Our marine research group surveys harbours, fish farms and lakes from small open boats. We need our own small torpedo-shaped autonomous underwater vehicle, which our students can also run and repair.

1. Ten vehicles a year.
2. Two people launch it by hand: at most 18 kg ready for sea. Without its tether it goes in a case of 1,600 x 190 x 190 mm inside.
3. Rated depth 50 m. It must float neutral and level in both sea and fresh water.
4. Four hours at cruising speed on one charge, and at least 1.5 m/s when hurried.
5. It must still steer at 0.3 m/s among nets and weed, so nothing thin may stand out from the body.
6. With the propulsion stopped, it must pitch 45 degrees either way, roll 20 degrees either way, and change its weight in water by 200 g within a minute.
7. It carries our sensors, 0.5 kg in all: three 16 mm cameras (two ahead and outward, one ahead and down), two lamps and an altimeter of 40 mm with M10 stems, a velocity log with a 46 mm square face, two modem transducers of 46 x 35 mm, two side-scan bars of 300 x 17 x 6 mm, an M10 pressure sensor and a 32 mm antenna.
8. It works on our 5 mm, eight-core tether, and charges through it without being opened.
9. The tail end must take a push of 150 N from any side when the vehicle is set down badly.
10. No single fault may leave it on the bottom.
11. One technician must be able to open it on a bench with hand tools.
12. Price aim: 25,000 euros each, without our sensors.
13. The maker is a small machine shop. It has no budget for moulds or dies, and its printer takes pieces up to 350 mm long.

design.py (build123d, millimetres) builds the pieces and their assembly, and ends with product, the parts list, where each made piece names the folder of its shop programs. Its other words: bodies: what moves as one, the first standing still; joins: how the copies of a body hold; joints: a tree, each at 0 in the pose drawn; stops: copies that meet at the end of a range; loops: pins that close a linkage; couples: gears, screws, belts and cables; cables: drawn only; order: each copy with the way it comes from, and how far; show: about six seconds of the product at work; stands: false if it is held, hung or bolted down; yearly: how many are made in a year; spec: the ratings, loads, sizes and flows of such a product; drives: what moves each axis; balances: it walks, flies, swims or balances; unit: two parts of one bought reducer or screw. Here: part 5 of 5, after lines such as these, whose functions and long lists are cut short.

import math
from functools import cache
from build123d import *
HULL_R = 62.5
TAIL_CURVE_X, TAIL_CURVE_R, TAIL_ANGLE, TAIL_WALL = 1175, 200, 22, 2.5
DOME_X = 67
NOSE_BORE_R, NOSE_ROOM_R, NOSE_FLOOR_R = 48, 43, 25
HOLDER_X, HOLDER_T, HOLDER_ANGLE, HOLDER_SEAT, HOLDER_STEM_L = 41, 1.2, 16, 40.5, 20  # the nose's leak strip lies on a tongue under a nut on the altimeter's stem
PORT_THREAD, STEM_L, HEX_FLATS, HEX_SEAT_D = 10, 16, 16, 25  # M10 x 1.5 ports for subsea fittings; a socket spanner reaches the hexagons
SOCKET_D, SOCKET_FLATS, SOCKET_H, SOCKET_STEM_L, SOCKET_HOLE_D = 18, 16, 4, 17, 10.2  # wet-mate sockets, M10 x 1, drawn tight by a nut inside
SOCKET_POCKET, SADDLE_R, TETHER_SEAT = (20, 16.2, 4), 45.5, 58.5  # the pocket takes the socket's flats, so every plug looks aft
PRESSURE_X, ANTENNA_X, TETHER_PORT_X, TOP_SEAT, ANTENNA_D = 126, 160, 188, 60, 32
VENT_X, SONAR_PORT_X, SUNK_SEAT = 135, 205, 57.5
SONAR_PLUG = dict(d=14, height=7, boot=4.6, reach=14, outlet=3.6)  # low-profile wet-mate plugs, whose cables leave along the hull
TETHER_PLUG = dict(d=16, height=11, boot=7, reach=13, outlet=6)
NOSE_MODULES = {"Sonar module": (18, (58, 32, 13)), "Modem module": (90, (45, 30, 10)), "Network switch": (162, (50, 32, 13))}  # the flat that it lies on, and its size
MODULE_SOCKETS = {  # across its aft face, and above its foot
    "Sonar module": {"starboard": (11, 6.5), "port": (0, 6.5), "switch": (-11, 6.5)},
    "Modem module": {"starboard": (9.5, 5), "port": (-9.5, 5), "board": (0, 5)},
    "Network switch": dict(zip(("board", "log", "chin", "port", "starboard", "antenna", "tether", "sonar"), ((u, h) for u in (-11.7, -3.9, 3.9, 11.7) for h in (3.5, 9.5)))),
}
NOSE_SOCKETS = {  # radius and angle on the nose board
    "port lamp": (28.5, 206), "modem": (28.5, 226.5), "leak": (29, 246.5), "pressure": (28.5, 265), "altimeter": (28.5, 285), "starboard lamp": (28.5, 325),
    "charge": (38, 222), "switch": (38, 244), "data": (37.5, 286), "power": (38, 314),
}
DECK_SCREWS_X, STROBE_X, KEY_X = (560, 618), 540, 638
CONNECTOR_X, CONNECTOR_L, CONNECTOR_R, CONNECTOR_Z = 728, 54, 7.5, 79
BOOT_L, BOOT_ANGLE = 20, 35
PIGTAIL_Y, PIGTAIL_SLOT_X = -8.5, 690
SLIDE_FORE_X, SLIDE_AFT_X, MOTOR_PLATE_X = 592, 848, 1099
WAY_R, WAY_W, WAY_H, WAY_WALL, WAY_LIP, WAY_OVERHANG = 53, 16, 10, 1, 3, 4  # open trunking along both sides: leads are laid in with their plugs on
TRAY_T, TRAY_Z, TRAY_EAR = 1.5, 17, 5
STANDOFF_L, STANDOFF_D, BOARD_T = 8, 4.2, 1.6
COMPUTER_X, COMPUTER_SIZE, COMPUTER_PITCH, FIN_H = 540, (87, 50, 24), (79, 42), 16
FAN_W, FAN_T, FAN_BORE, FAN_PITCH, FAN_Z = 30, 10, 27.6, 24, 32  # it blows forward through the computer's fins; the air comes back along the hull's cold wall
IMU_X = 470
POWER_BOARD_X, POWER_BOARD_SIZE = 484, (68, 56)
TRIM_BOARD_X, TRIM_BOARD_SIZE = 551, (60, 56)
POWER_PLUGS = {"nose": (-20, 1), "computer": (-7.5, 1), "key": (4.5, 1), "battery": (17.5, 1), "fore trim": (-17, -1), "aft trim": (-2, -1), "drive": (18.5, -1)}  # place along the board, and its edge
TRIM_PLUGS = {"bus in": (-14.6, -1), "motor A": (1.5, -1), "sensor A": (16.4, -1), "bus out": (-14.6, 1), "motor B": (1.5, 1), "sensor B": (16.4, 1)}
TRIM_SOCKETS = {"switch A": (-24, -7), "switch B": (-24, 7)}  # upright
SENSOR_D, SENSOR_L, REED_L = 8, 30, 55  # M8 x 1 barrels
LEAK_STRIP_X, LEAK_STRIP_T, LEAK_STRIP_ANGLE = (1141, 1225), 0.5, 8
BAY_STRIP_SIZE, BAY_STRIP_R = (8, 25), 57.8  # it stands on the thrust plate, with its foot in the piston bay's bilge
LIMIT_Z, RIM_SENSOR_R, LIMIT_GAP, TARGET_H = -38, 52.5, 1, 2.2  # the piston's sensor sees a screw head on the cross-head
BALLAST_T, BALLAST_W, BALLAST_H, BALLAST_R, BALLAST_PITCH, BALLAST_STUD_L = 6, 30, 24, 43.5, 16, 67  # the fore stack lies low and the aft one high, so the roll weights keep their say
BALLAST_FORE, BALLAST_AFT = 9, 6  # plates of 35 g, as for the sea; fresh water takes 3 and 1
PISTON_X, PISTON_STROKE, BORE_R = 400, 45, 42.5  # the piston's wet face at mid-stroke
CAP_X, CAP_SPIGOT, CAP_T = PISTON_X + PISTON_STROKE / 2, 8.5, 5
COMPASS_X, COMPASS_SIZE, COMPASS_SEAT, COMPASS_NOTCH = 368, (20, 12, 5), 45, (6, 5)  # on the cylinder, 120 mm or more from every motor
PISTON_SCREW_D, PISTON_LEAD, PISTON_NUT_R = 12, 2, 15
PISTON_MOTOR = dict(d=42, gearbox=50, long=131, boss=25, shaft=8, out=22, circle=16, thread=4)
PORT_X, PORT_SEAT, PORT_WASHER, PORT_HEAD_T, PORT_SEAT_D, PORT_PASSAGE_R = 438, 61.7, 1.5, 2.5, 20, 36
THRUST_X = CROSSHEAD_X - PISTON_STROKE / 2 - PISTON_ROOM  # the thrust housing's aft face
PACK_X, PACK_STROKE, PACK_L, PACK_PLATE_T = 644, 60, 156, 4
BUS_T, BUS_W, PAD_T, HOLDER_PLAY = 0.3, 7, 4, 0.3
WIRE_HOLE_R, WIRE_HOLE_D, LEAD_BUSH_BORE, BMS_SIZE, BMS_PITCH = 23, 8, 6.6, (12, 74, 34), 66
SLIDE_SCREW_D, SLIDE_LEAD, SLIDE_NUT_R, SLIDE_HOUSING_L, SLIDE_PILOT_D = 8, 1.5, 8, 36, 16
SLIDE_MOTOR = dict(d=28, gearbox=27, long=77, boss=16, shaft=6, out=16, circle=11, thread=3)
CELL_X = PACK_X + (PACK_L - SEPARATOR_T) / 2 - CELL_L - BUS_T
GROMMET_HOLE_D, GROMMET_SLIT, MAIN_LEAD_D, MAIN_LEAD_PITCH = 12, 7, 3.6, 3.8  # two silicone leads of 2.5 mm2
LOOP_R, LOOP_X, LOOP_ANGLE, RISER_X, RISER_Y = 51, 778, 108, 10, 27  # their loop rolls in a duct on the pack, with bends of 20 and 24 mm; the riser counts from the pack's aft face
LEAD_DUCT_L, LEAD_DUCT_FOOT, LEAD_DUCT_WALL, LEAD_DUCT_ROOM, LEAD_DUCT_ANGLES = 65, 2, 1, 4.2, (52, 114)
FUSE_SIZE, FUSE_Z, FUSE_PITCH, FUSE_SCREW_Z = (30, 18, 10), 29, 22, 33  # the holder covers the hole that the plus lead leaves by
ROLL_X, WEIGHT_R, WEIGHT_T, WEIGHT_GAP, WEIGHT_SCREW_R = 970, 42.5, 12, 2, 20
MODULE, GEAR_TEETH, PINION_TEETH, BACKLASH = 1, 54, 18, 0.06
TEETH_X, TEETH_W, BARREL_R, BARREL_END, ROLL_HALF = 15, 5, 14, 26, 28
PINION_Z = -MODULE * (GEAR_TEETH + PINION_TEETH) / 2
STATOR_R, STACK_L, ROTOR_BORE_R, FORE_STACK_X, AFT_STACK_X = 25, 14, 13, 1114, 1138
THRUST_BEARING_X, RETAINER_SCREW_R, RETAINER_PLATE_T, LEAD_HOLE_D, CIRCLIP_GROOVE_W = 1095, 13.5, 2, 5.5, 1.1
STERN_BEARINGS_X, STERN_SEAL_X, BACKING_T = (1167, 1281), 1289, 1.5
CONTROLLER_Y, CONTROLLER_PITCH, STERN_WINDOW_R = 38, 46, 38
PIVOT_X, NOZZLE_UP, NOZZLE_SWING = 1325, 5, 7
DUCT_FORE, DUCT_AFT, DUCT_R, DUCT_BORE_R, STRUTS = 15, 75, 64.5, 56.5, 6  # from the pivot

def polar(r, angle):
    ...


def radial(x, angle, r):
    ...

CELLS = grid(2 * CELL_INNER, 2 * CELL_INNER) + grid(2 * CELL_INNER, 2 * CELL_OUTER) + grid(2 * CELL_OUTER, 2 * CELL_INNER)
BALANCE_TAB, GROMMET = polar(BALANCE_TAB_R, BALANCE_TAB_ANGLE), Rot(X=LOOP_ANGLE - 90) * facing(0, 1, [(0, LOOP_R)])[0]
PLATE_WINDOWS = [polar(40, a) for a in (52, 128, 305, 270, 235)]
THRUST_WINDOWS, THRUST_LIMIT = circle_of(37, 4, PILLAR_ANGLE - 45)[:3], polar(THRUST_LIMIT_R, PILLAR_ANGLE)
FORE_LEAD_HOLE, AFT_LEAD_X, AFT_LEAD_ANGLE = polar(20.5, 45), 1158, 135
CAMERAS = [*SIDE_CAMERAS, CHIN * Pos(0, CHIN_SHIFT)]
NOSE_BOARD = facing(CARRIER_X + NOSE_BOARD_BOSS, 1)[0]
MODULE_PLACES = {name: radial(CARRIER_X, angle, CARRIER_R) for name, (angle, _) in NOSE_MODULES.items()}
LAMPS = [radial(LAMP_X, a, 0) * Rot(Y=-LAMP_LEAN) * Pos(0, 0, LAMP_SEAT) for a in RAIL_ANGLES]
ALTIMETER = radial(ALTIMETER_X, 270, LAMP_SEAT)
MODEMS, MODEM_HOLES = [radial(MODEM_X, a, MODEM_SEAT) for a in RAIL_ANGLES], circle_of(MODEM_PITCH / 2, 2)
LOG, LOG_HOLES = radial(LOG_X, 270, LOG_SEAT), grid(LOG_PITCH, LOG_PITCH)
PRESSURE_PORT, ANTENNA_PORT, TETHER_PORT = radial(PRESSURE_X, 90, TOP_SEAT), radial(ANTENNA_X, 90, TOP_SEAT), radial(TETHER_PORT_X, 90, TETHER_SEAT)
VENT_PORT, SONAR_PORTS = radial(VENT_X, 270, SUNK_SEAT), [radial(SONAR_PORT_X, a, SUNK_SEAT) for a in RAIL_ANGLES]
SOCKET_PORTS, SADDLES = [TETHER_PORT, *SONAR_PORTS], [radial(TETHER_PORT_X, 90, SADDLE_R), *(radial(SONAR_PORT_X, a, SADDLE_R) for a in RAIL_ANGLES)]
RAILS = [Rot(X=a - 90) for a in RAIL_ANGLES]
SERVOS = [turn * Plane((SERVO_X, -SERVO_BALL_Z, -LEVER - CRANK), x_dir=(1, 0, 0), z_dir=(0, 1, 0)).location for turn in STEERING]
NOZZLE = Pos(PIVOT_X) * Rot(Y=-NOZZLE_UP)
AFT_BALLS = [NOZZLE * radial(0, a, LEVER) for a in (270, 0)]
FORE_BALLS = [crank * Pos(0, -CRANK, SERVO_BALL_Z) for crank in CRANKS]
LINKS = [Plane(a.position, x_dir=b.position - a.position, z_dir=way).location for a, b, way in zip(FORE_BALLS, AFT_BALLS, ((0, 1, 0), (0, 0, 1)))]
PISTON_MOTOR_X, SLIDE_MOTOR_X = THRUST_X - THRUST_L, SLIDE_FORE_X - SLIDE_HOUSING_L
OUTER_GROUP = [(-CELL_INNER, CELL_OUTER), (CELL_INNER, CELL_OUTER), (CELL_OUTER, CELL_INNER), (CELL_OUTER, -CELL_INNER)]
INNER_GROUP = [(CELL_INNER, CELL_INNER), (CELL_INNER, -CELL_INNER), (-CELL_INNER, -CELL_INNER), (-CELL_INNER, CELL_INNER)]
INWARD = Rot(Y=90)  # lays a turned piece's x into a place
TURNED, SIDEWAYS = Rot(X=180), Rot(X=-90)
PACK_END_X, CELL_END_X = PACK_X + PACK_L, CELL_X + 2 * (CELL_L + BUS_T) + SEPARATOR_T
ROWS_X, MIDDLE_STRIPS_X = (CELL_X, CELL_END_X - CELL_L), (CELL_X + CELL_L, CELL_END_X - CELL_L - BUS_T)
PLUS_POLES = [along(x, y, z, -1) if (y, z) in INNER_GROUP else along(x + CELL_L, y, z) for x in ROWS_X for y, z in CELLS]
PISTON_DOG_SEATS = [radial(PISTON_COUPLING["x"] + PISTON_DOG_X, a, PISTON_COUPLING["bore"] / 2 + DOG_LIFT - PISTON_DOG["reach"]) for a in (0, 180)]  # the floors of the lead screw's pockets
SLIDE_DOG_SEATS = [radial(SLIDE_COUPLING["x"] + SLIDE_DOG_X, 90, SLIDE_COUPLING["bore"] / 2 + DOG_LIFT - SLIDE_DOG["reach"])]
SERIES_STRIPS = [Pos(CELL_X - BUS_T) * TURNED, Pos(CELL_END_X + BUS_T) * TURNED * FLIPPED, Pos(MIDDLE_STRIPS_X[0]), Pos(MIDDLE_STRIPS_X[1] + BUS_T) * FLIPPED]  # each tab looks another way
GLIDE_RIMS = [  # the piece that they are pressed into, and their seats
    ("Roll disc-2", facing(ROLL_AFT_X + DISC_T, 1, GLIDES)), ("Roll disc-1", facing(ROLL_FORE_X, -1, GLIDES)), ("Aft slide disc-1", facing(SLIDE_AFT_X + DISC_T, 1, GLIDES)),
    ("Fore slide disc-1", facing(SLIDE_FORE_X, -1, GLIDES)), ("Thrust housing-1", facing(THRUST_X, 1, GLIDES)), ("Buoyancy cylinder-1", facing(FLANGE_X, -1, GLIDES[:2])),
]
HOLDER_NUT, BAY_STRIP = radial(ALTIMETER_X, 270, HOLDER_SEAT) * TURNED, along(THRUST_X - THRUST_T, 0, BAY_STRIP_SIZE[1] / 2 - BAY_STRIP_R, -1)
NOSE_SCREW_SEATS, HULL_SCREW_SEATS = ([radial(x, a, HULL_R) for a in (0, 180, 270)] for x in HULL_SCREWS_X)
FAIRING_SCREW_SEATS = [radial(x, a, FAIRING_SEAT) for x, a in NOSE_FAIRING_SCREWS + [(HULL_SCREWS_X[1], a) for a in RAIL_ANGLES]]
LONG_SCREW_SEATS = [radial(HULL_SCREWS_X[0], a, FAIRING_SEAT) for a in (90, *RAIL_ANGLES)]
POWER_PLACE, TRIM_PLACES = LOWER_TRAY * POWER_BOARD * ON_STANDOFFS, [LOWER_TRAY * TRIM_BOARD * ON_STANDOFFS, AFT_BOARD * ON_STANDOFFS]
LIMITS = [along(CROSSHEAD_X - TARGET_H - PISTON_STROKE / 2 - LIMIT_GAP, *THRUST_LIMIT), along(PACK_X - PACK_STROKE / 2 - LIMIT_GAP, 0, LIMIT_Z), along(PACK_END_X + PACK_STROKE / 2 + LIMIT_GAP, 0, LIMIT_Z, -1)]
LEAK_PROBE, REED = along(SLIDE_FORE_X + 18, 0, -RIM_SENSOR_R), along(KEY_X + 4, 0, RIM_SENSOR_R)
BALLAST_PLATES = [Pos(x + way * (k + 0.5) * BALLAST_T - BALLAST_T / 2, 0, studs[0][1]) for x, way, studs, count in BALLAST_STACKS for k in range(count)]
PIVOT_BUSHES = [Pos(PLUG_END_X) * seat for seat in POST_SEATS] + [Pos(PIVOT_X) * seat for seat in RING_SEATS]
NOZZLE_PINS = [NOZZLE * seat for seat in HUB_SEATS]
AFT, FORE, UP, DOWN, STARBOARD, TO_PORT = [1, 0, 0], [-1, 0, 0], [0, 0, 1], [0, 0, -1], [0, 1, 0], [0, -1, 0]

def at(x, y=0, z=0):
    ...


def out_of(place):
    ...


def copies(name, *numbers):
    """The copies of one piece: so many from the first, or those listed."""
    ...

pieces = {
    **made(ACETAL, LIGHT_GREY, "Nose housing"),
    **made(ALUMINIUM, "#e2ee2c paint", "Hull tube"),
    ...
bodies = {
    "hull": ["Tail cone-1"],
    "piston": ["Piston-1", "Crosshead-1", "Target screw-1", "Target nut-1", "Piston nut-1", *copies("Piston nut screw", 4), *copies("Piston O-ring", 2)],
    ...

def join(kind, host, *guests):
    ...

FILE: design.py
def cells_of(group, row, turn=1):
    return [f"Battery cell-{12 * row + CELLS.index((turn * y, turn * z)) + 1}" for y, z in group]


def glides_of(host):
    owners = [name for name, seats in GLIDE_RIMS for _ in seats]
    return [f"Glide-{k}" for k, name in enumerate(owners, 1) if name == host]


joins = [
    *join("press", "Computer tray-1", *copies("Standoff", 4)),
    *join("press", "Board tray-1", *copies("Standoff", *range(5, 13))),
    *join("press", "Aft slide disc-1", *copies("Standoff", *range(13, 17))),
    *join("press", "Spine deck-1", "Key insert-1"),  # knurled, and set with heat
    *join("press", "Water port-1", "Strainer-1"),
    *join("press", "Thrust housing-1", "Piston bearing outer-1"),
    *join("press", "Piston lead screw-1", "Piston bearing inner-1", "Thrust bearing washer-1"),  # push fits, held by the coupling and the screw's shoulder
    *join("press", "Cross pin-1", "Stop collar-1", "Piston lead screw-1"),  # driven on the bench, with its slot in the line of the load
    *(pair for host, _ in GLIDE_RIMS for pair in join("press", host, *glides_of(host))),
    *join("press", "Slide housing-1", *copies("Slide bearing outer", 2)),
    *join("press", "Slide lead screw-1", *copies("Slide bearing inner", 2)),  # push fits, held by the coupling and the screw's shoulder
    *join("press", "Pack plate-1", *copies("Guide bush", 2)),
    *join("press", "Pack plate-2", *copies("Guide bush", 3, 4), *copies("Lead bush", 3)),
    *join("press", "Roll gear-1", *copies("Roll bearing outer", 2)),
    *join("press", "Roll gear-2", *copies("Roll bearing outer", 3, 4)),
    *join("press", "Motor plate-1", "Shaft bearing outer-1"),
    *join("press", "Aft rotor hub-1", "Shaft bearing outer-2"),
    *join("press", "Stern tube-1", *copies("Stern bearing outer", 2), "Stern seal-1"),
    *join("press", "Outer shaft-1", "Tail bush-1", "Inner shaft seal-1", *copies("Stern bearing inner", 2)),  # the bearings are push fits between hub and circlip
    *join("press", "Inner shaft-1", "Hub pin-1", "Drive pin-1", *copies("Shaft bearing inner", 2)),  # the bearings are push fits, the fore one clamped by its nut
    *join("press", "Gimbal post-1", *copies("Pivot bush", 2)),
    *join("press", "Gimbal ring-1", *copies("Pivot bush", 3, 4)),
    *join("press", "Guide rod-1", *copies("Buffer", 1, 3)),
    *join("press", "Guide rod-2", *copies("Buffer", 2, 4)),
    *join("snap", "Aft slide disc-1", "Grommet-1"),
    *join("snap", "Motor plate-1", *copies("Window bush", 3)),
    *join("snap", "Stern tube-1", *copies("Window bush", 4, 5)),
    *join("glue", "Motor housing-1", *copies("Propeller motor stator", 2)),
    *join("glue", "Fore rotor hub-1", "Propeller motor rotor-1"),
    *join("glue", "Aft rotor hub-1", "Propeller motor rotor-2", "Outer shaft-1"),
    *join("glue", "Roll gear-1", "Roll encoder ring-1"),
    *join("glue", "Roll gear-2", "Roll encoder ring-2"),
    *join("glue", "Hull tube-1", *copies("Spine section", 2), "Spine deck-1", *copies("Rail section", 4), *copies("Sonar cradle", 2)),  # on a bed of elastic polyurethane sealant, whose 1 mm isn't drawn
    *join("glue", "Sonar cradle-1", "Side-scan transducer-1"),
    *join("glue", "Sonar cradle-2", "Side-scan transducer-2"),
    *join("glue", "Deck plate-1", "Strobe-1", "Key ramp-1"),
    *join("glue", "Switch key-1", "Key magnet-1"),
    *join("glue", "Computer tray-1", "Inertial unit-1"),
    *join("glue", "Buoyancy cylinder-1", "Compass-1"),
    *join("glue", "Tail cone-1", "Leak strip-1"),
    *join("glue", "Strip holder-1", "Nose leak strip-1"),
    *join("glue", "Thrust housing-1", "Bay leak strip-1"),
    *join("glue", "Nose carrier-1", *(f"{name}-1" for name in NOSE_MODULES)),  # on foam tape
    *join("glue", "Buoyancy cap-1", *copies("Short cable guide", 2), "Port shoe-1"),
    *join("glue", "Aft slide disc-1", *copies("Long cable guide", 2)),
    *join("glue", "Roll disc-2", *copies("Short cable guide", 3, 4)),
    *join("tie", "Hull strap-1", "Tether connector-1", "Hull tube-1"),
    *([f"Pole ring-{k}", f"Battery cell-{k}", "glue"] for k in range(1, 25)),
    # Each row is a 3S4P block, spot welded at both ends by itself with slotted, nickel-plated strip. Their link tabs are then bolted together, and all tabs and balance leads taped over; the tape isn't drawn
    *(weld for row in (0, 1) for weld in (
        *join("weld", f"Terminal bus strip-{row + 1}", *cells_of(OUTER_GROUP, row)),
        *join("weld", f"Series bus strip-{row + 3}", *cells_of(OUTER_GROUP + INNER_GROUP, row)),
        *join("weld", f"Series bus strip-{row + 1}", *cells_of(OUTER_GROUP + INNER_GROUP, row, -1)),
        *join("weld", f"Outer bus strip-{row + 1}", *cells_of(OUTER_GROUP, row, -1)),
    )),
]


def joint(name, kind, on_body, point, axis, moves=None, **more):
    return {"name": name, "type": kind, "on": on_body, "moves": moves or name, "at": point, "axis": axis, **more}

joints = [
    joint("piston", "slide", "hull", at(PISTON_X), AFT, range=[-PISTON_STROKE / 2, PISTON_STROKE / 2]),
    joint("piston screw", "hinge", "hull", at(THRUST_X), AFT),
    joint("battery", "slide", "hull", at(PACK_X + PACK_L / 2), AFT, range=[-PACK_STROKE / 2, PACK_STROKE / 2]),
    joint("slide screw", "hinge", "hull", at(SLIDE_FORE_X), AFT),
    *(joint(f"{end} weight", "hinge", "hull", at(ROLL_X + way * BARREL_END / 2), AFT) for end, way in (("fore", -1), ("aft", 1))),
    *(joint(f"{end} pinion", "hinge", "hull", at(ROLL_X + way * ROLL_HALF, 0, PINION_Z), AFT) for end, way in (("fore", -1), ("aft", 1))),
    joint("nozzle yaw", "hinge", "hull", at(PIVOT_X), UP, "gimbal", range=[-NOZZLE_SWING, NOZZLE_SWING]),
    joint("nozzle pitch", "hinge", "gimbal", at(PIVOT_X), TO_PORT, "nozzle", range=[-NOZZLE_SWING - NOZZLE_UP, NOZZLE_SWING - NOZZLE_UP]),
    *(joint(f"{axis} crank", "hinge", "hull", at(*(servo * Pos(0, 0, 9)).position), out_of(servo)) for axis, servo in zip(("pitch", "yaw"), SERVOS)),
    *(joint(f"{axis} link", "ball", f"{axis} crank", at(*ball.position), out_of(ball), range={"tilt": [-5, 5], "lean": [-5, 5], "turn": [-30, 30]}) for axis, ball in zip(("pitch", "yaw"), FORE_BALLS)),
    joint("fore propeller", "hinge", "hull", at(STERN_BEARINGS_X[1]), AFT),
    joint("aft propeller", "hinge", "hull", at(THRUST_BEARING_X), AFT),
]


def drive(name, fixed, moving, rated, peak, speed):
    return {"joint": name, "by": [fixed, moving], "rated": rated, "peak": peak, "speed": speed}


# Speeds are those at the pack's 21.6 V. The nozzle's stop lies 3 degrees beyond the servos' range
drives = [
    drive("piston", "Piston motor-1", "Piston motor shaft-1", 4200, 4400, 1.8),
    drive("battery", "Slide motor-1", "Slide motor shaft-1", 100, 250, 10),
    drive("fore weight", "Roll motor-1", "Roll motor shaft-1", 1.2, 3, 60),
    drive("aft weight", "Roll motor-2", "Roll motor shaft-2", 1.2, 3, 60),
    drive("nozzle pitch", "Nozzle servo-1", "Nozzle servo crank-1", 2, 3, 30),
    drive("nozzle yaw", "Nozzle servo-2", "Nozzle servo crank-2", 2, 3, 30),
    drive("fore propeller", "Propeller motor stator-2", "Propeller motor rotor-2", 0.4, 1.2, 9000),
    drive("aft propeller", "Propeller motor stator-1", "Propeller motor rotor-1", 0.4, 1.2, 9000),
]


# Order of assembly


def put(names, way=None, travel=None, **more):
    return {"put": [names] if isinstance(names, str) else names, **({"from": way, "travel": travel} if way else {}), **more}


def each(name, places, travel, first=1):
    """One step for each copy, from outside its own place."""
    return [put(f"{name}-{k}", out_of(place), travel) for k, place in enumerate(places, first)]


def group(name, *steps):
    return {"group": name, "steps": list(steps)}


def bearing(name, k):
    return [f"{name} bearing outer-{k}", f"{name} bearing inner-{k}"]


def roll_side(k, outward, inward):
    """One disc of the roll unit with its motor, pinion and reader."""
    return group(
        f"roll side {k}", put(f"Roll disc-{k}"), put(glides_of(f"Roll disc-{k}"), outward, 8),
        put([f"Roll motor-{k}", f"Roll motor shaft-{k}"], outward, 30), put(copies("Roll motor screw", *range(4 * k - 3, 4 * k + 1)), inward, 15),
        put(f"Roll pinion-{k}", inward, 20), put(f"Pinion set screw-{k}", UP, 6),
        put(f"Roll encoder reader-{k}", inward, 15), put(copies("Reader screw", 2 * k - 1, 2 * k), inward, 15),
    )


def roll_wheel(k, outward, inward):
    return group(
        f"roll wheel {k}", put(f"Roll gear-{k}"), put(bearing("Roll", 2 * k - 1), inward, 10), put(bearing("Roll", 2 * k), outward, 10),
        put(f"Roll weight-{k}", inward, 20), put(copies("Weight screw", 2 * k - 1, 2 * k), inward, 25), put(f"Roll encoder ring-{k}", outward, 10),
    )


def steering(k):
    """One servo with its bracket and link."""
    side, link = out_of(SERVOS[k - 1]), LINKS[k - 1] * INWARD
    return [
        put(f"Servo bracket-{k}", AFT, 20), put(copies("Bracket screw", 2 * k - 1, 2 * k), AFT, 12),
        put([f"Nozzle servo-{k}", f"Nozzle servo crank-{k}"], side, 25), put(copies("Servo screw", *range(4 * k - 3, 4 * k + 1)), side, 12),
        group(f"link {k}", put(f"Steering link-{k}"), put([f"Rod end-{2 * k}", f"Rod end ball-{2 * k}"], out_of(link), 12)), put(f"@link {k}", out_of(link), 100),
        put([f"Rod end-{2 * k - 1}", f"Rod end ball-{2 * k - 1}"], out_of(link * TURNED), 12), put(f"Crank screw-{k}", side, 12),
    ]


def ballast(k, plates, way):
    """One stack on its two studs."""
    return [put(copies("Ballast stud", 2 * k - 1, 2 * k), way, 10), *(put(f"Trim ballast-{n}", way, BALLAST_STUD_L) for n in plates), put(copies("Ballast nut", 2 * k - 1, 2 * k), way, 22)]


def cell_row(k):
    """Twelve cells in their holder, with the rings on their plus poles and the strips on both ends."""
    numbers, (outward, inward) = range(12 * k - 11, 12 * k + 1), (FORE, AFT) if k == 1 else (AFT, FORE)
    return group(
        f"cell row {k}", put(f"Cell holder-{k}"), put(copies("Battery cell", *numbers), AFT, 75),
        *(put([f"Pole ring-{n}" for n in numbers if out_of(PLUS_POLES[n - 1]) == way], way, 5) for way in (FORE, AFT)),
        put([f"Terminal bus strip-{k}", f"Series bus strip-{k}"], outward, 5), put([f"Outer bus strip-{k}", f"Series bus strip-{k + 2}"], inward, 5),
    )


stern_drive = group(
    "stern drive", put("Stern tube-1"), put(bearing("Stern", 1), FORE, 15), put(bearing("Stern", 2), AFT, 20), put(copies("Window bush", 4, 5), AFT, 10),
    group(
        "outer rotor", put("Aft rotor hub-1"), put(bearing("Shaft", 2), FORE, 10), put("Propeller motor rotor-2", AFT, 40),
        put("Outer shaft-1", AFT, 25), put("Hub set screw-1", UP, 8), put("Tail bush-1", AFT, 16),
    ),
    put("@outer rotor", FORE, 230), put("Circlip-1", AFT, 100), put("Backing ring-1", AFT, 100), put("Stern seal-1", AFT, 100), put(copies("Link O-ring", 2), AFT, 10),
    group("post", put("Gimbal post-1"), *each("Pivot bush", PIVOT_BUSHES[:2], 6)),
    put("@post", AFT, 90), put(copies("Post screw", 4), AFT, 45),
    group("stators", put("Motor housing-1"), put("Propeller motor stator-1", FORE, 30), put("Propeller motor stator-2", AFT, 35)),
    put("@stators", FORE, 40), put(copies("Housing screw", 5, 6, 7, 8), AFT, 20),
    group("inner rotor", put("Fore rotor hub-1"), put("Propeller motor rotor-1", FORE, 35), put("Inner shaft-1", FORE, 320), put("Hub pin-1", UP, 12)),
    put("@inner rotor", FORE, 310), put("Motor plate-1", FORE, 30), put(copies("Housing screw", 4), FORE, 20), put(bearing("Shaft", 1), FORE, 20),
    put("Bearing retainer-1", FORE, 15), put(copies("Bearing retainer screw", 3), FORE, 15), put("Shaft nut-1", FORE, 15), put(copies("Window bush", 3), FORE, 10),
    group("ring", put("Gimbal ring-1"), *each("Pivot bush", PIVOT_BUSHES[2:], 6, 3)),
    put("@ring", AFT, 90), put("Yaw pin-1", UP, 10), put("Yaw pin-2", DOWN, 10),
    *steering(1), *steering(2),
    put(copies("Stern O-ring", 2), AFT, 130),
)

battery_pack = group(
    "battery pack", cell_row(1), put("@cell row 1"), put(["Row separator-1", "Tab washer-1"], AFT, 5), cell_row(2), put("@cell row 2", AFT, 10), put("Tab screw-1", FORE, 10), put("Tab nut-1", AFT, 10),
    put("Cell pad-1", FORE, 10), put("Cell pad-2", AFT, 10), put(copies("Pack stud", 2), AFT, 150),
    put("Pack plate-1", FORE, 10), put(copies("Pack screw", 2), FORE, 15), put("Pack plate-2", AFT, 10), put(copies("Pack screw", 3, 4), AFT, 15),
    put(copies("Guide bush", 2), FORE, 10), put(copies("Guide bush", 3, 4) + copies("Lead bush", 3), AFT, 10), put("Battery protection-1", AFT, 10), put(copies("Protection screw", 2), AFT, 20),
    put("Lead duct-1", AFT, 70), put("Pack fuse-1", AFT, 15), put(copies("Fuse screw", 2), AFT, 20), put("Lead clamp-1", AFT, 10), put(copies("Lead clamp screw", 2), AFT, 12),
    put(["Slide nut-1", "Slide lead screw-1"], FORE, 45), put(copies("Slide nut screw", 4), FORE, 12), put("Slide shim-1", FORE, 28),
)

fore_slide_frame = group(
    "fore slide frame", put("Slide housing-1"), put(bearing("Slide", 1), FORE, 35), put(bearing("Slide", 2), AFT, 10), put("Slide coupling-1", FORE, 30),
    put(["Slide motor-1", "Slide motor shaft-1"], FORE, 20), put("Slide set screw-1", UP, 15), put("Fore slide disc-1", AFT, 10), put(copies("Slide motor screw", 4), AFT, 50),
    put("Limit switch-2", FORE, 30), put("Limit switch nut-2", AFT, 20), put("Leak probe-1", FORE, 25), put("Reed switch-1", FORE, 55), put("Fan-1", AFT, 10), put(copies("Fan screw", 4), AFT, 18),
    put(glides_of("Fore slide disc-1"), FORE, 8),
)

piston = group(
    "piston", put("Piston-1"), put(copies("Piston O-ring", 2), AFT, 25), put("Crosshead-1", FORE, 10), put("Target screw-1", FORE, 15), put("Target nut-1", AFT, 10),
    put(["Piston nut-1", "Piston lead screw-1"], FORE, 50), put(copies("Piston nut screw", 4), FORE, 22), put("Stop collar-1", FORE, 35), put("Cross pin-1", STARBOARD, 20), put("Piston shim-1", FORE, 30),
)

piston_drive = group(
    "piston drive", put("Thrust housing-1"), put(bearing("Piston", 1), FORE, 40), put(["Thrust bearing seat-1", "Thrust bearing washer-1"], AFT, 10), put("Piston coupling-1", FORE, 40),
    put(["Piston motor-1", "Piston motor shaft-1"], FORE, 25), put(copies("Piston motor screw", 4), AFT, 55), put("Piston set screw-1", STARBOARD, 22),
    *ballast(1, range(1, BALLAST_FORE + 1), AFT), put("Limit switch-1", FORE, 35), put("Limit switch nut-1", AFT, 16), put(glides_of("Thrust housing-1"), AFT, 8), put("Bay leak strip-1", FORE, 5),
)

carrier = group(
    "carrier", put("Nose carrier-1"), *(put(f"{name}-1", out_of(place), 10) for name, place in MODULE_PLACES.items()), put("Nose board-1", AFT, 45), put(copies("Nose board screw", 3), AFT, 12),
)

nose = group(
    "nose", put("Nose housing-1"), *(step for name, travel in (("Camera", 25), ("Camera O-ring", 8), ("Window O-ring", 8), ("Camera window", 12), ("Window retainer", 15)) for step in each(name, CAMERAS, travel)),
    *(put(copies("Retainer screw", *range(4 * k + 1, 4 * k + 5)), out_of(seat), 15) for k, seat in enumerate(CAMERAS)),
    *each("Lamp", LAMPS, 30), *each("Altimeter", [ALTIMETER], 30), *each("Modem transducer", MODEMS, 22), *each("Transducer screw", [seat for seat in MODEMS for _ in MODEM_HOLES], 18),
    *each("Velocity log", [LOG], 28), put(copies("Log screw", 4), DOWN, 15), *each("Pressure sensor", [PRESSURE_PORT], 22), *each("Antenna", [ANTENNA_PORT], 22),
    *each("Relief valve", [VENT_PORT], 25), *each("Tether socket", [TETHER_PORT], 25), *each("Sonar socket", SONAR_PORTS, 25), put(copies("Hull O-ring", 2), AFT, 25),
    group("tongue", put("Strip holder-1"), put("Nose leak strip-1", UP, 5)), put("@tongue", path=[[0, 0, 11], [240, 0, 0]]), put("Holder nut-1", path=[[0, 0, 10], [210, 0, 0]]),
    *(put(f"{name}-{k}", path=[[10 * c for c in out_of(place * TURNED)], [100, 0, 0]]) for k, place in enumerate(SADDLES, 1) for name in ("Socket saddle", "Socket nut")),
    carrier, put("@carrier", AFT, 105), put(copies("Carrier screw", 3), AFT, 12),
)

NOZZLE_AFT, SIDES = out_of(NOZZLE * INWARD), [radial(0, a, WAY_R) for a in (0, 180)]

order = [
    put("Tail cone-1"), put("Leak strip-1", path=[[0, 0, 20], [-130, 0, 0]]), stern_drive, put("@stern drive", FORE, 310),
    put(copies("Propeller controller", 2), FORE, 10), put(copies("Controller screw", 4), FORE, 12), put(copies("Hull O-ring", 3, 4), FORE, 90),
    *ballast(2, range(BALLAST_FORE + 1, len(BALLAST_PLATES) + 1), FORE),
    put("Nozzle hub-1", AFT, 90), *(put(f"{name}-1", out_of(seat), 15) for name, seat in zip(("Pitch pin", "Long pitch pin", "Link pin"), NOZZLE_PINS)),
    put("Duct-1", path=[[3 * c for c in NOZZLE_AFT], [80, 0, 0]]), put(copies("Duct screw", 3), NOZZLE_AFT, 18), put("Circlip-2", AFT, 55), put("Propeller key-1", UP, 6), put("Fore propeller-1", AFT, 55), put("Circlip-3", AFT, 35),
    put("Inner shaft seal-1", AFT, 30), put("Drive pin-1", UP, 15), put("Aft propeller-1", AFT, 30), put("Shaft nut-2", AFT, 15),
    put(copies("Tie rod", 4), FORE, 15), put(copies("Tail spacer", 4), FORE, 700),
    roll_side(2, AFT, FORE), put("@roll side 2", FORE, 650), put(copies("Roll spacer", 4), FORE, 600),
    group(
        "roll weights", put("Roll axle-1"), roll_wheel(1, FORE, AFT), put("@roll wheel 1", FORE, 35), put("Axle ring-1", FORE, 10),
        roll_wheel(2, AFT, FORE), put("@roll wheel 2", AFT, 35), put("Axle ring-2", AFT, 10),
    ),
    put("@roll weights", FORE, 600), roll_side(1, FORE, AFT), put("@roll side 1", FORE, 560), *each("Short cable guide", SIDES, 15, 3), put(copies("Board spacer", 4), FORE, 540),
    group(
        "aft slide frame", put("Aft slide disc-1"), put(copies("Standoff", *range(13, 17)), AFT, 12), put("Limit switch-3", AFT, 35), put("Limit switch nut-3", FORE, 20), put("Grommet-1", FORE, 10),
        put("Roll board-1", AFT, 10), put(copies("Board screw", *range(13, 17)), AFT, 10), put(glides_of("Aft slide disc-1"), AFT, 8),
    ),
    put("@aft slide frame", FORE, 460), put(copies("Slide spacer", 4), FORE, 440), put(copies("Guide rod", 2), FORE, 10), put(copies("Buffer", 3, 4), FORE, 260),
    battery_pack, put("@battery pack", FORE, 400), put(copies("Buffer", 2), FORE, 25),
    fore_slide_frame, put("@fore slide frame", FORE, 240), *each("Slide dog screw", SLIDE_DOG_SEATS, 15), *each("Long cable guide", SIDES, 15),
    group(
        "upper tray", put("Computer tray-1"), put(copies("Standoff", 4), UP, 12), put("Computer-1", UP, 10), put(copies("Board screw", 4), UP, 10), put("Inertial unit-1", UP, 10),
        put(copies("Tray spacer", 2), UP, 15),
    ),
    group(
        "lower tray", put("Board tray-1"), put(copies("Standoff", *range(5, 13)), DOWN, 12), put(["Power board-1", "Trim board-1"], DOWN, 10), put(copies("Board screw", *range(5, 13)), DOWN, 10),
        put(copies("Tray spacer", 3, 4), DOWN, 15),
    ),
    put("@upper tray", FORE, 180), put("@lower tray", FORE, 180), put(copies("Tie sleeve", 4), FORE, 25),
    group(
        "barrel", put("Buoyancy cap-1"), put("Cylinder O-ring-1", FORE, 10), put("Buoyancy cylinder-1", FORE, 15), put(copies("Pillar", 4), FORE, 10), put(copies("Pillar screw", 4), AFT, 28),
        *each("Short cable guide", SIDES, 15), put("Compass-1", UP, 10), put(glides_of("Buoyancy cylinder-1"), FORE, 8), put("Port shoe-1", DOWN, 8),
    ),
    put("@barrel", FORE, 35), put(copies("Tie washer", 4), FORE, 12), put(copies("Tie nut", 4), FORE, 15),
    piston, put("@piston", FORE, 130),
    piston_drive, put("@piston drive", FORE, 70), put(copies("Thrust plate screw", 4), FORE, 15), *each("Piston dog screw", PISTON_DOG_SEATS, 22),
    put("Hull tube-1", FORE, 1020), *each("Hull screw", HULL_SCREW_SEATS, 12),
    group("port", put("Water port-1"), put("Strainer-1", DOWN, 6), put("Port seal-1", UP, 25), put("Port O-ring-1", UP, 8)), put("@port", DOWN, 25),
    nose, put("@nose", FORE, 180), *each("Nose screw", NOSE_SCREW_SEATS, 14), *each("Tether plug", [TETHER_PORT], 8), *each("Sonar plug", SONAR_PORTS, 8),
    put(["Hump-1", "Spine deck-1", "Spine tail-1"], UP, 30), put(copies("Spine section", 2), UP, 20),
    *(step for k, side in enumerate(RAILS, 1) for step in (
        put([f"{name}-{k}" for name in ("Rail toe", "Rail root", "Sonar cradle", "Rail tail")], out_of(side), 20), put(copies("Rail section", 2 * k - 1, 2 * k), out_of(side), 15),
        put(f"Side-scan transducer-{k}", out_of(side), 12),
    )),
    *each("Fairing screw", FAIRING_SCREW_SEATS, 25), *each("Long fairing screw", LONG_SCREW_SEATS, 25), put("Anode-1", UP, 12), put("Anode screw-1", UP, 25),
    put("Key insert-1", UP, 12), put("Deck plate-1", UP, 10), put(copies("Deck screw", 2), UP, 12), put("Strobe-1", UP, 10), put("Key ramp-1", UP, 15),
    group("key", put("Switch key-1"), put("Key magnet-1", DOWN, 12)), put("@key", UP, 15), put("Tether connector-1", UP, 15),
    put("Tether clamp-1", UP, 22), put(copies("Clamp screw", 2), UP, 12), put("Hull strap-1", in_place="tied"),
]


# Cables


def cable(d, colour, *corners, body="hull"):
    """A cable along straight runs, with every corner rounded to just over three diameters."""
    corners = [Vector(c) for c in corners]
    ways = [(b - a).normalized() for a, b in zip(corners, corners[1:])]
    stations = [(corners[0], ways[0])]
    for corner, before, after in zip(corners[1:], ways, ways[1:]):
        reach = max(3.1 * d * math.tan(math.radians(before.get_angle(after)) / 2), d / 2)
        stations += [(corner - before * reach, before), (corner + after * reach, after)]
    stations.append((corners[-1], ways[-1]))
    return {"d": d, "finish": f"{colour} rubber", "through": [[body, at(*point), [round(c, 4) for c in way]] for point, way in stations]}


def plug(board, size, place, lead, shift=0):
    """From a side-entry plug straight out, to the first corner."""
    u, edge = place
    return [(board * Pos(u + shift, edge * (size[1] / 2 + out), BOARD_T + 3)).position for out in (-4, lead)]


def power_plug(name, lead=18, shift=0):
    return plug(POWER_PLACE, POWER_BOARD_SIZE, POWER_PLUGS[name], lead, shift)


def trim_plug(k, name, lead):
    if name in TRIM_SOCKETS:
        return [(TRIM_PLACES[k] * Pos(*TRIM_SOCKETS[name], BOARD_T + 7 + out)).position for out in (0, lead)]
    return plug(TRIM_PLACES[k], TRIM_BOARD_SIZE, TRIM_PLUGS[name], lead)


def round_hull(*stations):
    """Corners along stations (x, angle, radius); a turn round the axis goes in steps of 30 degrees at most."""
    points = [stations[0]]
    for a, b in zip(stations, stations[1:]):
        steps = max(math.ceil(abs(b[1] - a[1]) / 30), 1)
        points += [[p + (q - p) * k / steps for p, q in zip(a, b)] for k in range(1, steps + 1)]
    return [(x, *polar(r, angle)) for x, angle, r in points]


def socket(host, name, x):
    """From a socket on the nose's carrier straight aft, to a corner at x."""
    place = NOSE_BOARD * Pos(*polar(*NOSE_SOCKETS[name]), BOARD_T + 4) if host == "Nose board" else MODULE_PLACES[host] * Pos(-4, *MODULE_SOCKETS[host][name])
    return [place.position, (x, place.position.Y, place.position.Z)]


def nose_lead(place, depth, lead, stations, host, name):
    """From the inner end of a unit in the nose, past the carrier, and back into a socket that faces the nose's open end."""
    start = [(place * Pos(0, 0, -depth - more)).position for more in (0, lead)]
    return cable(2, "grey", *start, *round_hull(*stations), *socket(host, name, stations[-1][0])[::-1])


def by_wall(start, angle, end):
    """The stations of a straight run along the nose's bore."""
    return (start, angle, NOSE_BORE_R - 2.5), (end, angle, NOSE_BORE_R - 2.5)


def trunk(name, x, r, lane):
    """From the nose board, coiled round the thrust housing, to the port trunking. The coil lets the nose come 120 mm off before it is unplugged."""
    coil = round_hull((x, NOSE_SOCKETS[name][1] - 38, r), (x + 2, 115, r), (x + 2, 67.5, r - 1), (296, 67.5, r - 1), (322, 125, r))
    return [*socket("Nose board", name, x), *coil, (348, -WAY_R, 6 + 1.5 * lane), (366, -WAY_R, lane)]


def controller_face(side, z):
    return [(MOTOR_PLATE_X - 50 - out, side * CONTROLLER_Y, z) for out in (14, 0)]


def through_plate(side, shift):
    """From a window of the motor plate down onto a propeller controller."""
    y, z = PLATE_WINDOWS[side < 0]
    return [(1125, y + shift, z), (1082 - 2 * shift, y + shift, z), (1065 - 2 * shift, side * 34, 31.5), (1065 - 2 * shift, side * 34, 19)]


def in_rail(side, *points):
    return [(side * Pos(*point)).position for point in points]


def battery_lead(colour, side):
    """One pole from the sliding pack, through its clamp and round the loop in its duct, to the power board; side 1 is the outer of the two."""
    shift, x = side * MAIN_LEAD_PITCH / 2, PACK_END_X + RISER_X
    start, end = math.degrees(math.acos((RISER_Y + shift) / LOOP_R)), LOOP_ANGLE + math.degrees(shift / LOOP_R)
    bend, middle = LOOP_R * math.radians(end - start) / 2, (start + end) / 2
    loop = cable(MAIN_LEAD_D, colour, (x, RISER_Y + shift, BMS_SIZE[2] / 2), (x, *polar(LOOP_R, start)), (LOOP_X, *polar(LOOP_R, start)), body="battery")
    loop["through"].append(["battery", at(LOOP_X - bend, *polar(LOOP_R, middle)), [0, *(round(c, 4) for c in polar(1, middle + 90))]])
    way = (885 - shift, *polar(LOOP_R, end)), (885 - shift, -WAY_R - shift, 0), (530 - 2 * shift, -WAY_R - shift, 0)
    loop["through"] += cable(MAIN_LEAD_D, colour, (LOOP_X, *polar(LOOP_R, end)), *way, *power_plug("battery", 18, -2.5 * side)[::-1])["through"]
    return loop


def balance_lead(strip):
    """From a series strip's tab along the pack's skin to the protection board."""
    x, y, z = (strip * Pos(BUS_T / 2, *BALANCE_TAB)).position
    end = PACK_END_X + BMS_SIZE[0] / 2
    return cable(1.2, "white", (x + BUS_T / 2, y, z), (end, y, z), (end, 0.75 * y, math.copysign(BMS_SIZE[2] / 2, z)), body="battery")


def drive_lead(colour, side):
    """One pole from the power board to the first propeller controller."""
    y = WAY_R + side * MAIN_LEAD_PITCH / 2
    return cable(MAIN_LEAD_D, colour, *power_plug("drive", 18, -2.5 * side), (535 - 4 * side, y, 4), (1013, y, 4), *controller_face(1, 8 + 3 * side))


BOOT_END = Vector(CONNECTOR_X + CONNECTOR_L - CONNECTOR_R, 0, CONNECTOR_Z) + Vector(BOOT_L, 0, 0).rotate(Axis.Y, -BOOT_ANGLE)
PIGTAIL_Z = TETHER_SEAT + SOCKET_H + TETHER_PLUG["outlet"]
TETHER = ((823, 113, 28), (888, 138, 25), (948, 180, 38), (1017, 230, 31), (1074, 254, 14), (1144, 263, 5), (1223, 274, 14), (1288, 302, 34), (1332, 345, 51), (1369, 395, 55))  # x, z, slope

# Supply rails
#   21.6 V, 25 A: 6S4P pack -> 30 A fuse on the pack -> 30 A protection board with thermistor -> clamped and ducted loop of 2 x 2.5 mm2 -> power board: 25 A fuse -> switch transistors,
#     on while the key's magnet closes the reed switch. Pulling the key cuts every drive. Behind the switch, a 12 A fuse feeds the propeller controllers (2 x 4.4 A, each limited to 5.5 A
#     from the rail and 12 A in the windings), a 5 A fuse the trim board alone (4 A at most), and another the roll board (0.8 A) and the 12 V converter (2.9 A).
#     The trim board drives the piston out by itself when the bus falls silent or a leak is reported, so no fault behind another fuse keeps the vehicle down.
#   25.2 V, 2.5 A: charger ashore -> tether -> nose board -> power board: 3 A fuse, diode -> protection board -> pack. The relief valve vents the shut hull if a cell gases.
#   12 V, 5 A: converter on the power board -> computer with its fan (1.4 A), and through a very fast 2.5 A fuse the nose board (1.9 A: lamps and modem, each behind a 0.75 A fuse,
#     and through the network switch cameras, antenna, velocity log and sonar). A short in the nose opens its own fuse, and the computer keeps its rail.
#   12 V, 3 A each: outputs of the propeller controllers -> nozzle servos.
#   5 V, 0.5 A each: converters on the trim and roll boards -> controller, encoders, proximity and leak sensors; the computer's -> inertial unit, compass, altimeter, pressure sensor, nose leak strip.
# Drivers and inputs
#   Computer: CAN bus to the trim board, roll board and propeller controllers; fan, inertial unit, compass; through the data trunk Ethernet, the lamps' transistor, modem, altimeter, pressure sensor and nose leak strip.
#   Trim board: piston motor with encoder (motor A, limited to 2.95 A), slide motor with encoder (motor B, 0.98 A), piston limit (sensor A), bay leak strip (sensor B), leak probe (switch A), fore slide limit (switch B).
#   Roll board: fore and aft roll motors (motor A, B, 0.37 A each), their encoders (sensor A, B), aft slide limit (switch A), leak strip in the tail (switch B).
#     Each limit gives its drive's peak; the controllers read each bridge's current and fault line, and stop a motor that stays over its rated current.
#   Propeller controller 1: fore motor with Hall sensors, yaw servo. Controller 2: aft motor with Hall sensors, pitch servo. No drive has a brake: screws and worms lock themselves.
# To open the hull: take off hump and rail roots, pull the three wet-mate plugs, undo the nose's screws, lever the nose out and unplug its two trunks; the tube then slides off with its outer cables.
# Each run but the main leads is drawn as one round cable, whatever its cores
cables = [
    cable(MAIN_LEAD_D, "black", (CELL_X, WIRE_HOLE_R, 0), (PACK_END_X, WIRE_HOLE_R, 0), body="battery"),
    cable(MAIN_LEAD_D, "red", (CELL_END_X + BUS_T, 0, WIRE_HOLE_R), (PACK_END_X + LEAD_DUCT_FOOT, 0, WIRE_HOLE_R), body="battery"),
    cable(MAIN_LEAD_D, "red", *((PACK_END_X + BMS_SIZE[0] / 2, -8, z) for z in (FUSE_Z - FUSE_SIZE[1] / 2, BMS_SIZE[2] / 2)), body="battery"),
    cable(2, "white", (MIDDLE_STRIPS_X[1] + BUS_T, -WIRE_HOLE_R, 0), (PACK_END_X, -WIRE_HOLE_R, 0), body="battery"),  # the middle balance lead and the thermistor
    *map(balance_lead, SERIES_STRIPS),
    battery_lead("red", 1), battery_lead("black", -1), drive_lead("red", 1), drive_lead("black", -1),
    cable(2, "black", (KEY_X + 4 - REED_L, 0, RIM_SENSOR_R), (581, 0, RIM_SENSOR_R), (574, -24, 51.5), (565, -29, 38), (556, -44, 24), (492, -47, 0), *power_plug("key", 19)[::-1]),
    cable(3, "red", *power_plug("computer"), (COMPUTER_X - 10, -46, 30), (COMPUTER_X - 10, -22.5, 30)),
    cable(3, "red", *trunk("power", 270, 36, -2.2), (464, -WAY_R, -2.2), *power_plug("nose")[::-1]),
    cable(4, "blue", *trunk("data", 266, 41, 2.2), (465, -WAY_R, 2.2), (COMPUTER_X - 25, -48, 30), (COMPUTER_X - 25, -22.5, 30)),
    cable(2, "grey", (IMU_X, 0, TRAY_Z + TRAY_T + 10), (IMU_X, 0, 38), (COMPUTER_X - 50, 12, 38), (COMPUTER_X - 45, 12, 30), (COMPUTER_X - 35, 12, 30)),
    cable(2, "grey", (COMPASS_X + COMPASS_SIZE[0] / 2, 0, 47.5), (390, 0, 47.5), (415, 0, 56), (445, 0, 56), (COMPUTER_X - 50, -12, 30), (COMPUTER_X - 35, -12, 30)),
    cable(2, "red", (601, FAN_W / 2, 27), (601, 28, 27), (580, 28, 27), (COMPUTER_X + 20, 30, 30), (COMPUTER_X + 20, 22.5, 30)),
    cable(3, "red", *power_plug("fore trim", 15), *trim_plug(0, "bus in", 15)[::-1]),
    cable(3, "red", *power_plug("aft trim"), (500, WAY_R + 2, -4.5), (882, WAY_R + 2, -4.5), (882, 38.5, -14.6), *trim_plug(1, "bus in", 10.5)[::-1]),
    cable(2, "white", *round_hull((1152, 270, HULL_R - TAIL_WALL - LEAK_STRIP_T), (1152, 274, 51), (1143, 292, 43), (1130, 305, 40), (1075, 305, 40), (1040, 335, 50)), (1015, WAY_R, -3), (925, WAY_R, -3), (895, 25, -24), *trim_plug(1, "switch B", 14)[::-1]),
    cable(4, "red", *controller_face(1, -10)[::-1], *controller_face(-1, -10)),
    cable(2.5, "green", *trim_plug(1, "bus out", 9), (895, -37, -14.6), (922, -WAY_R, -2.2), (1015, -WAY_R, -2.2), *controller_face(-1, 8)),
    cable(3.5, "black", (PISTON_MOTOR_X - PISTON_MOTOR["long"], 0, 2), (97, 0, 2), *round_hull((97, 342, 24.3), (258, 342, 24.3), (290, 333, 38)), (335, WAY_R, -1.8), (530, WAY_R, -1.8), *trim_plug(0, "motor A", 18)[::-1]),
    cable(2, "black", (LIMITS[0] * Pos(0, 0, -SENSOR_L)).position, (260, *THRUST_LIMIT), (260, 35, -9), (290, 35, -9), (335, WAY_R, 2.2), (555, WAY_R, 2.2), *trim_plug(0, "sensor A", 19)[::-1]),
    cable(2, "white", *round_hull((BAY_STRIP.position.X - LEAK_STRIP_T, 270, BAY_STRIP_R - BAY_STRIP_SIZE[1] + 2), (273, 255, 28), (271, 165, 29), (296, 160, 36)), (350, -WAY_R - 2.5, -5.5), (444, -WAY_R - 2.5, -5.5), (456, -WAY_R - 5, -5.5), (566, -WAY_R - 5, -5.5), *trim_plug(0, "sensor B", 19)[::-1]),
    cable(3, "black", (SLIDE_MOTOR_X - SLIDE_MOTOR["long"], 0, 0), (466, 0, 0), (466, -46, 5), (550, -47, 5), *trim_plug(0, "motor B", 18)[::-1]),
    cable(2, "black", (LIMITS[1] * Pos(0, 0, -SENSOR_L)).position, (570, 0, LIMIT_Z), *trim_plug(0, "switch B", 8)[::-1]),
    cable(2, "black", (LEAK_PROBE * Pos(0, 0, -SENSOR_L)).position, (570, 0, -RIM_SENSOR_R), *trim_plug(0, "switch A", 8)[::-1]),
    cable(2, "black", (LIMITS[2] * Pos(0, 0, -SENSOR_L)).position, (874.6, 0, LIMIT_Z), *trim_plug(1, "switch A", 10)[::-1]),
    cable(2.5, "black", *trim_plug(1, "motor A", 9), (890, 37, 1.5), (905, 20, 36), (925.5, 0, 36), (925.5, 0, 26.5)),
    cable(2, "grey", *trim_plug(1, "sensor A", 9), (880, 37, 16.4), (925, 32, 19), (945.5, 31, 20), (945.5, 19, 27), (945.5, 12, 27)),
    cable(2.5, "black", *trim_plug(1, "motor B", 9), (895, -37, 1.5), (922, -WAY_R - 1, 1.8), (1016, -WAY_R - 1, 1.8), (1014.5, -25, 37), (1014.5, 0, 37), (1014.5, 0, 26.5)),
    cable(2, "grey", *trim_plug(1, "sensor B", 9), (876, -32, 13), (895, -32, 13), (922, 2 - WAY_R, 1), (1020, 2 - WAY_R, 1), (1020, -32, 19), (994.5, -31, 20), (994.5, -19, 27), (994.5, -12, 27)),
    cable(4, "black", (FORE_STACK_X - 6.5, *FORE_LEAD_HOLE), (1075, *FORE_LEAD_HOLE), (1075, CONTROLLER_Y - 6.5, FORE_LEAD_HOLE[1])),
    cable(4, "black", *((AFT_LEAD_X, *polar(r, AFT_LEAD_ANGLE)) for r in (22.5, 44)), *through_plate(-1, -1.8)),
    cable(2.5, "orange", (1192, -33.5, -24.5), (1192, -43, -24.5), (1190, -44, 0), (1185, *polar(STERN_WINDOW_R, 150)), (1160, *polar(STERN_WINDOW_R, 150)), (1140, -26, 30), *through_plate(-1, 2.4)),
    cable(2.5, "orange", (1192, 34.5, -25), (1192, 44, -25), (1190, 45, 0), (1185, *polar(STERN_WINDOW_R, 30)), (1155, *polar(STERN_WINDOW_R, 30)), *through_plate(1, 0)),
    nose_lead(CAMERAS[0], 22, 10, [(100, 180, 33), *by_wall(140, 180, 250)], "Network switch", "port"),
    nose_lead(CAMERAS[1], 22, 10, [(72, 90, 22), (105, 140, 33), *by_wall(140, 153, 254)], "Network switch", "starboard"),
    nose_lead(CAMERAS[2], 22, 10, [(100, 170, 33), *by_wall(140, 170, 254)], "Network switch", "chin"),
    nose_lead(ANTENNA_PORT, STEM_L, 8, [(168, 120, 38), *by_wall(180, 143, 250)], "Network switch", "antenna"),
    nose_lead(LOG * Pos(0, 9), 20, 7, [(212, 228, 32), *by_wall(226, 197, 250)], "Network switch", "log"),
    nose_lead(TETHER_PORT * Pos(0, -2), SOCKET_STEM_L, 8, [(188, 122, 38), (203, 112, 42), (222, 96, 40), (251, 93, 37.5)], "Network switch", "tether"),
    nose_lead(TETHER_PORT * Pos(0, 2), SOCKET_STEM_L, 8, [(188, 58, 38), (203, 68, 42), (222, 84, 40), (258, 87, 37.5), (258, 200, 40)], "Nose board", "charge"),

    nose_lead(LAMPS[0], STEM_L, 8, [(105, 225, 35), *by_wall(135, 228, 256), (256, 212, 46)], "Nose board", "port lamp"),
    nose_lead(LAMPS[1], STEM_L, 8, [(105, 318, 35), *by_wall(135, 311, 238), (247, 323, 46), (256, 325, 45)], "Nose board", "starboard lamp"),
    nose_lead(ALTIMETER, HOLDER_STEM_L, 7, [(103, 292, 33), *by_wall(135, 298, 256)], "Nose board", "altimeter"),
    nose_lead(radial(DOME_X, 270, NOSE_ROOM_R - HOLDER_T), LEAK_STRIP_T, 11, [(88, 240, 29), (108, 240, 36), *by_wall(135, 236, 256)], "Nose board", "leak"),
    nose_lead(PRESSURE_PORT, STEM_L, 12, [(130, 125, 30), (142, 215, 30), *by_wall(170, 243, 256)], "Nose board", "pressure"),
    nose_lead(MODEMS[0], 14, 9, [(156, 185, 34), (166, 125, 32), *by_wall(188, 112, 249)], "Modem module", "port"),
    nose_lead(MODEMS[1], 14, 9, [(156, -5, 34), (166, 55, 32), *by_wall(188, 68, 249)], "Modem module", "starboard"),
    nose_lead(SONAR_PORTS[0], SOCKET_STEM_L, 7, [(221, 240, 37), (222, 315, 39), *by_wall(229, 340, 253)], "Sonar module", "port"),
    nose_lead(SONAR_PORTS[1], SOCKET_STEM_L, 7, [(216, 338, 36), *by_wall(230, 346, 249)], "Sonar module", "starboard"),
    cable(2.5, "blue", *socket("Nose board", "switch", 260), *round_hull((260, 216, 35)), *socket("Network switch", "board", 260)[::-1]),
    cable(2, "grey", *socket("Nose board", "modem", 256), *round_hull((256, 205, 25.5), (256, 120, 25.5)), *socket("Modem module", "board", 256)[::-1]),
    cable(2, "blue", *socket("Network switch", "sonar", 254), *round_hull((254, 115, 42), (254, 62, 42)), *socket("Sonar module", "switch", 254)[::-1]),
    *(cable(3, "black", *in_rail(side, (SONAR_PORT_X + SONAR_PLUG["reach"], 0, 65.1), (225, 0, 65.1), (244, 7.6, 64.6), (470, 7.6, 64.6), (505, 0, 66), (539, 0, 66))) for side in RAILS),
    cable(4, "yellow", (TETHER_PORT_X + TETHER_PLUG["reach"], 0, PIGTAIL_Z), (218, 0, PIGTAIL_Z), (242, PIGTAIL_Y, 65), (680, PIGTAIL_Y, 65), (698, -4, 75), (718, 0, CONNECTOR_Z), (CONNECTOR_X, 0, CONNECTOR_Z)),
    {"d": 5, "finish": "yellow rubber", "through": [["hull", at(x, 0, z), [round(c, 4) for c in Vector(1, 0, 0).rotate(Axis.Y, -slope)]] for x, z, slope in ((BOOT_END.X, BOOT_END.Z, BOOT_ANGLE), *TETHER)]},
]

product = {
    "name": "SAM autonomous underwater vehicle",
    "yearly": 10,
    "balances": True,
    "stands": False,
    "pieces": pieces,
    "bodies": bodies,
    "joins": joins,
    "joints": joints,
    "drives": drives,
    "stops": [
        {"joint": "piston", "at": PISTON_STROKE / 2, "between": ["Piston-1", "Buoyancy cap-1"]},
        {"joint": "piston", "at": -PISTON_STROKE / 2, "between": ["Piston nut-1", "Stop collar-1"]},
        {"joint": "battery", "at": -PACK_STROKE / 2, "between": ["Guide bush-1", "Buffer-1"]},
        {"joint": "battery", "at": PACK_STROKE / 2, "between": ["Guide bush-3", "Buffer-3"]},
    ],
    "loops": [{"type": "ball", "between": [f"{axis} link", "nozzle"], "at": at(*ball.position)} for axis, ball in zip(("pitch", "yaw"), AFT_BALLS)],
    "couples": [
        {"follows": "piston screw", "drive": "piston", "ratio": -360 / PISTON_LEAD, "between": ["Piston lead screw-1", "Piston nut-1"], "unit": True},
        {"follows": "slide screw", "drive": "battery", "ratio": -360 / SLIDE_LEAD, "between": ["Slide lead screw-1", "Slide nut-1"], "unit": True},
        *({"follows": f"{end} pinion", "drive": f"{end} weight", "ratio": -GEAR_TEETH / PINION_TEETH, "between": [f"Roll pinion-{k}", f"Roll gear-{k}"]} for k, end in ((1, "fore"), (2, "aft"))),
    ],
    "cables": cables,
    "order": order,
    "show": [
        {"move": {"piston": -20, "battery": -28, "fore propeller": 540, "aft propeller": -540, "nozzle pitch": -11.8}, "seconds": 1.5},
        {"move": {"fore weight": 90, "aft weight": 90, "fore propeller": 1080, "aft propeller": -1080, "nozzle yaw": 7}, "seconds": 1.5},
        {"move": {"fore weight": 180, "aft weight": 0, "battery": 0, "fore propeller": 1620, "aft propeller": -1620, "nozzle pitch": 1.8, "nozzle yaw": -7}, "seconds": 1.5},
        {"move": {"piston": 20, "battery": 28, "fore weight": 360, "fore propeller": 2160, "aft propeller": -2160, "nozzle pitch": -5, "nozzle yaw": 0}, "seconds": 1.5},
    ],
    "spec": {
        "size": [1400, 136, None], "grams": 15100, "depth_m": 50, "ip": 68,
        "volts": 21.6, "watts": 180, "run_hours": 4,  # the watts at full speed, the hours at a cruise on 80 W
        "loads": [{"on": "Piston-1", "newtons": 2840, "way": FORE, "at": at(PISTON_X)}, {"on": "Duct-1", "newtons": 150, "way": DOWN, "at": at(PIVOT_X + (DUCT_FORE + DUCT_AFT) / 2, 0, DUCT_R)}],
        "flows": [{"of": "sea water", "bar": 5, "in": at(PORT_X, 0, -PORT_SEAT), "out": at(CAP_X - 5), "bore": 3}],
    },
}
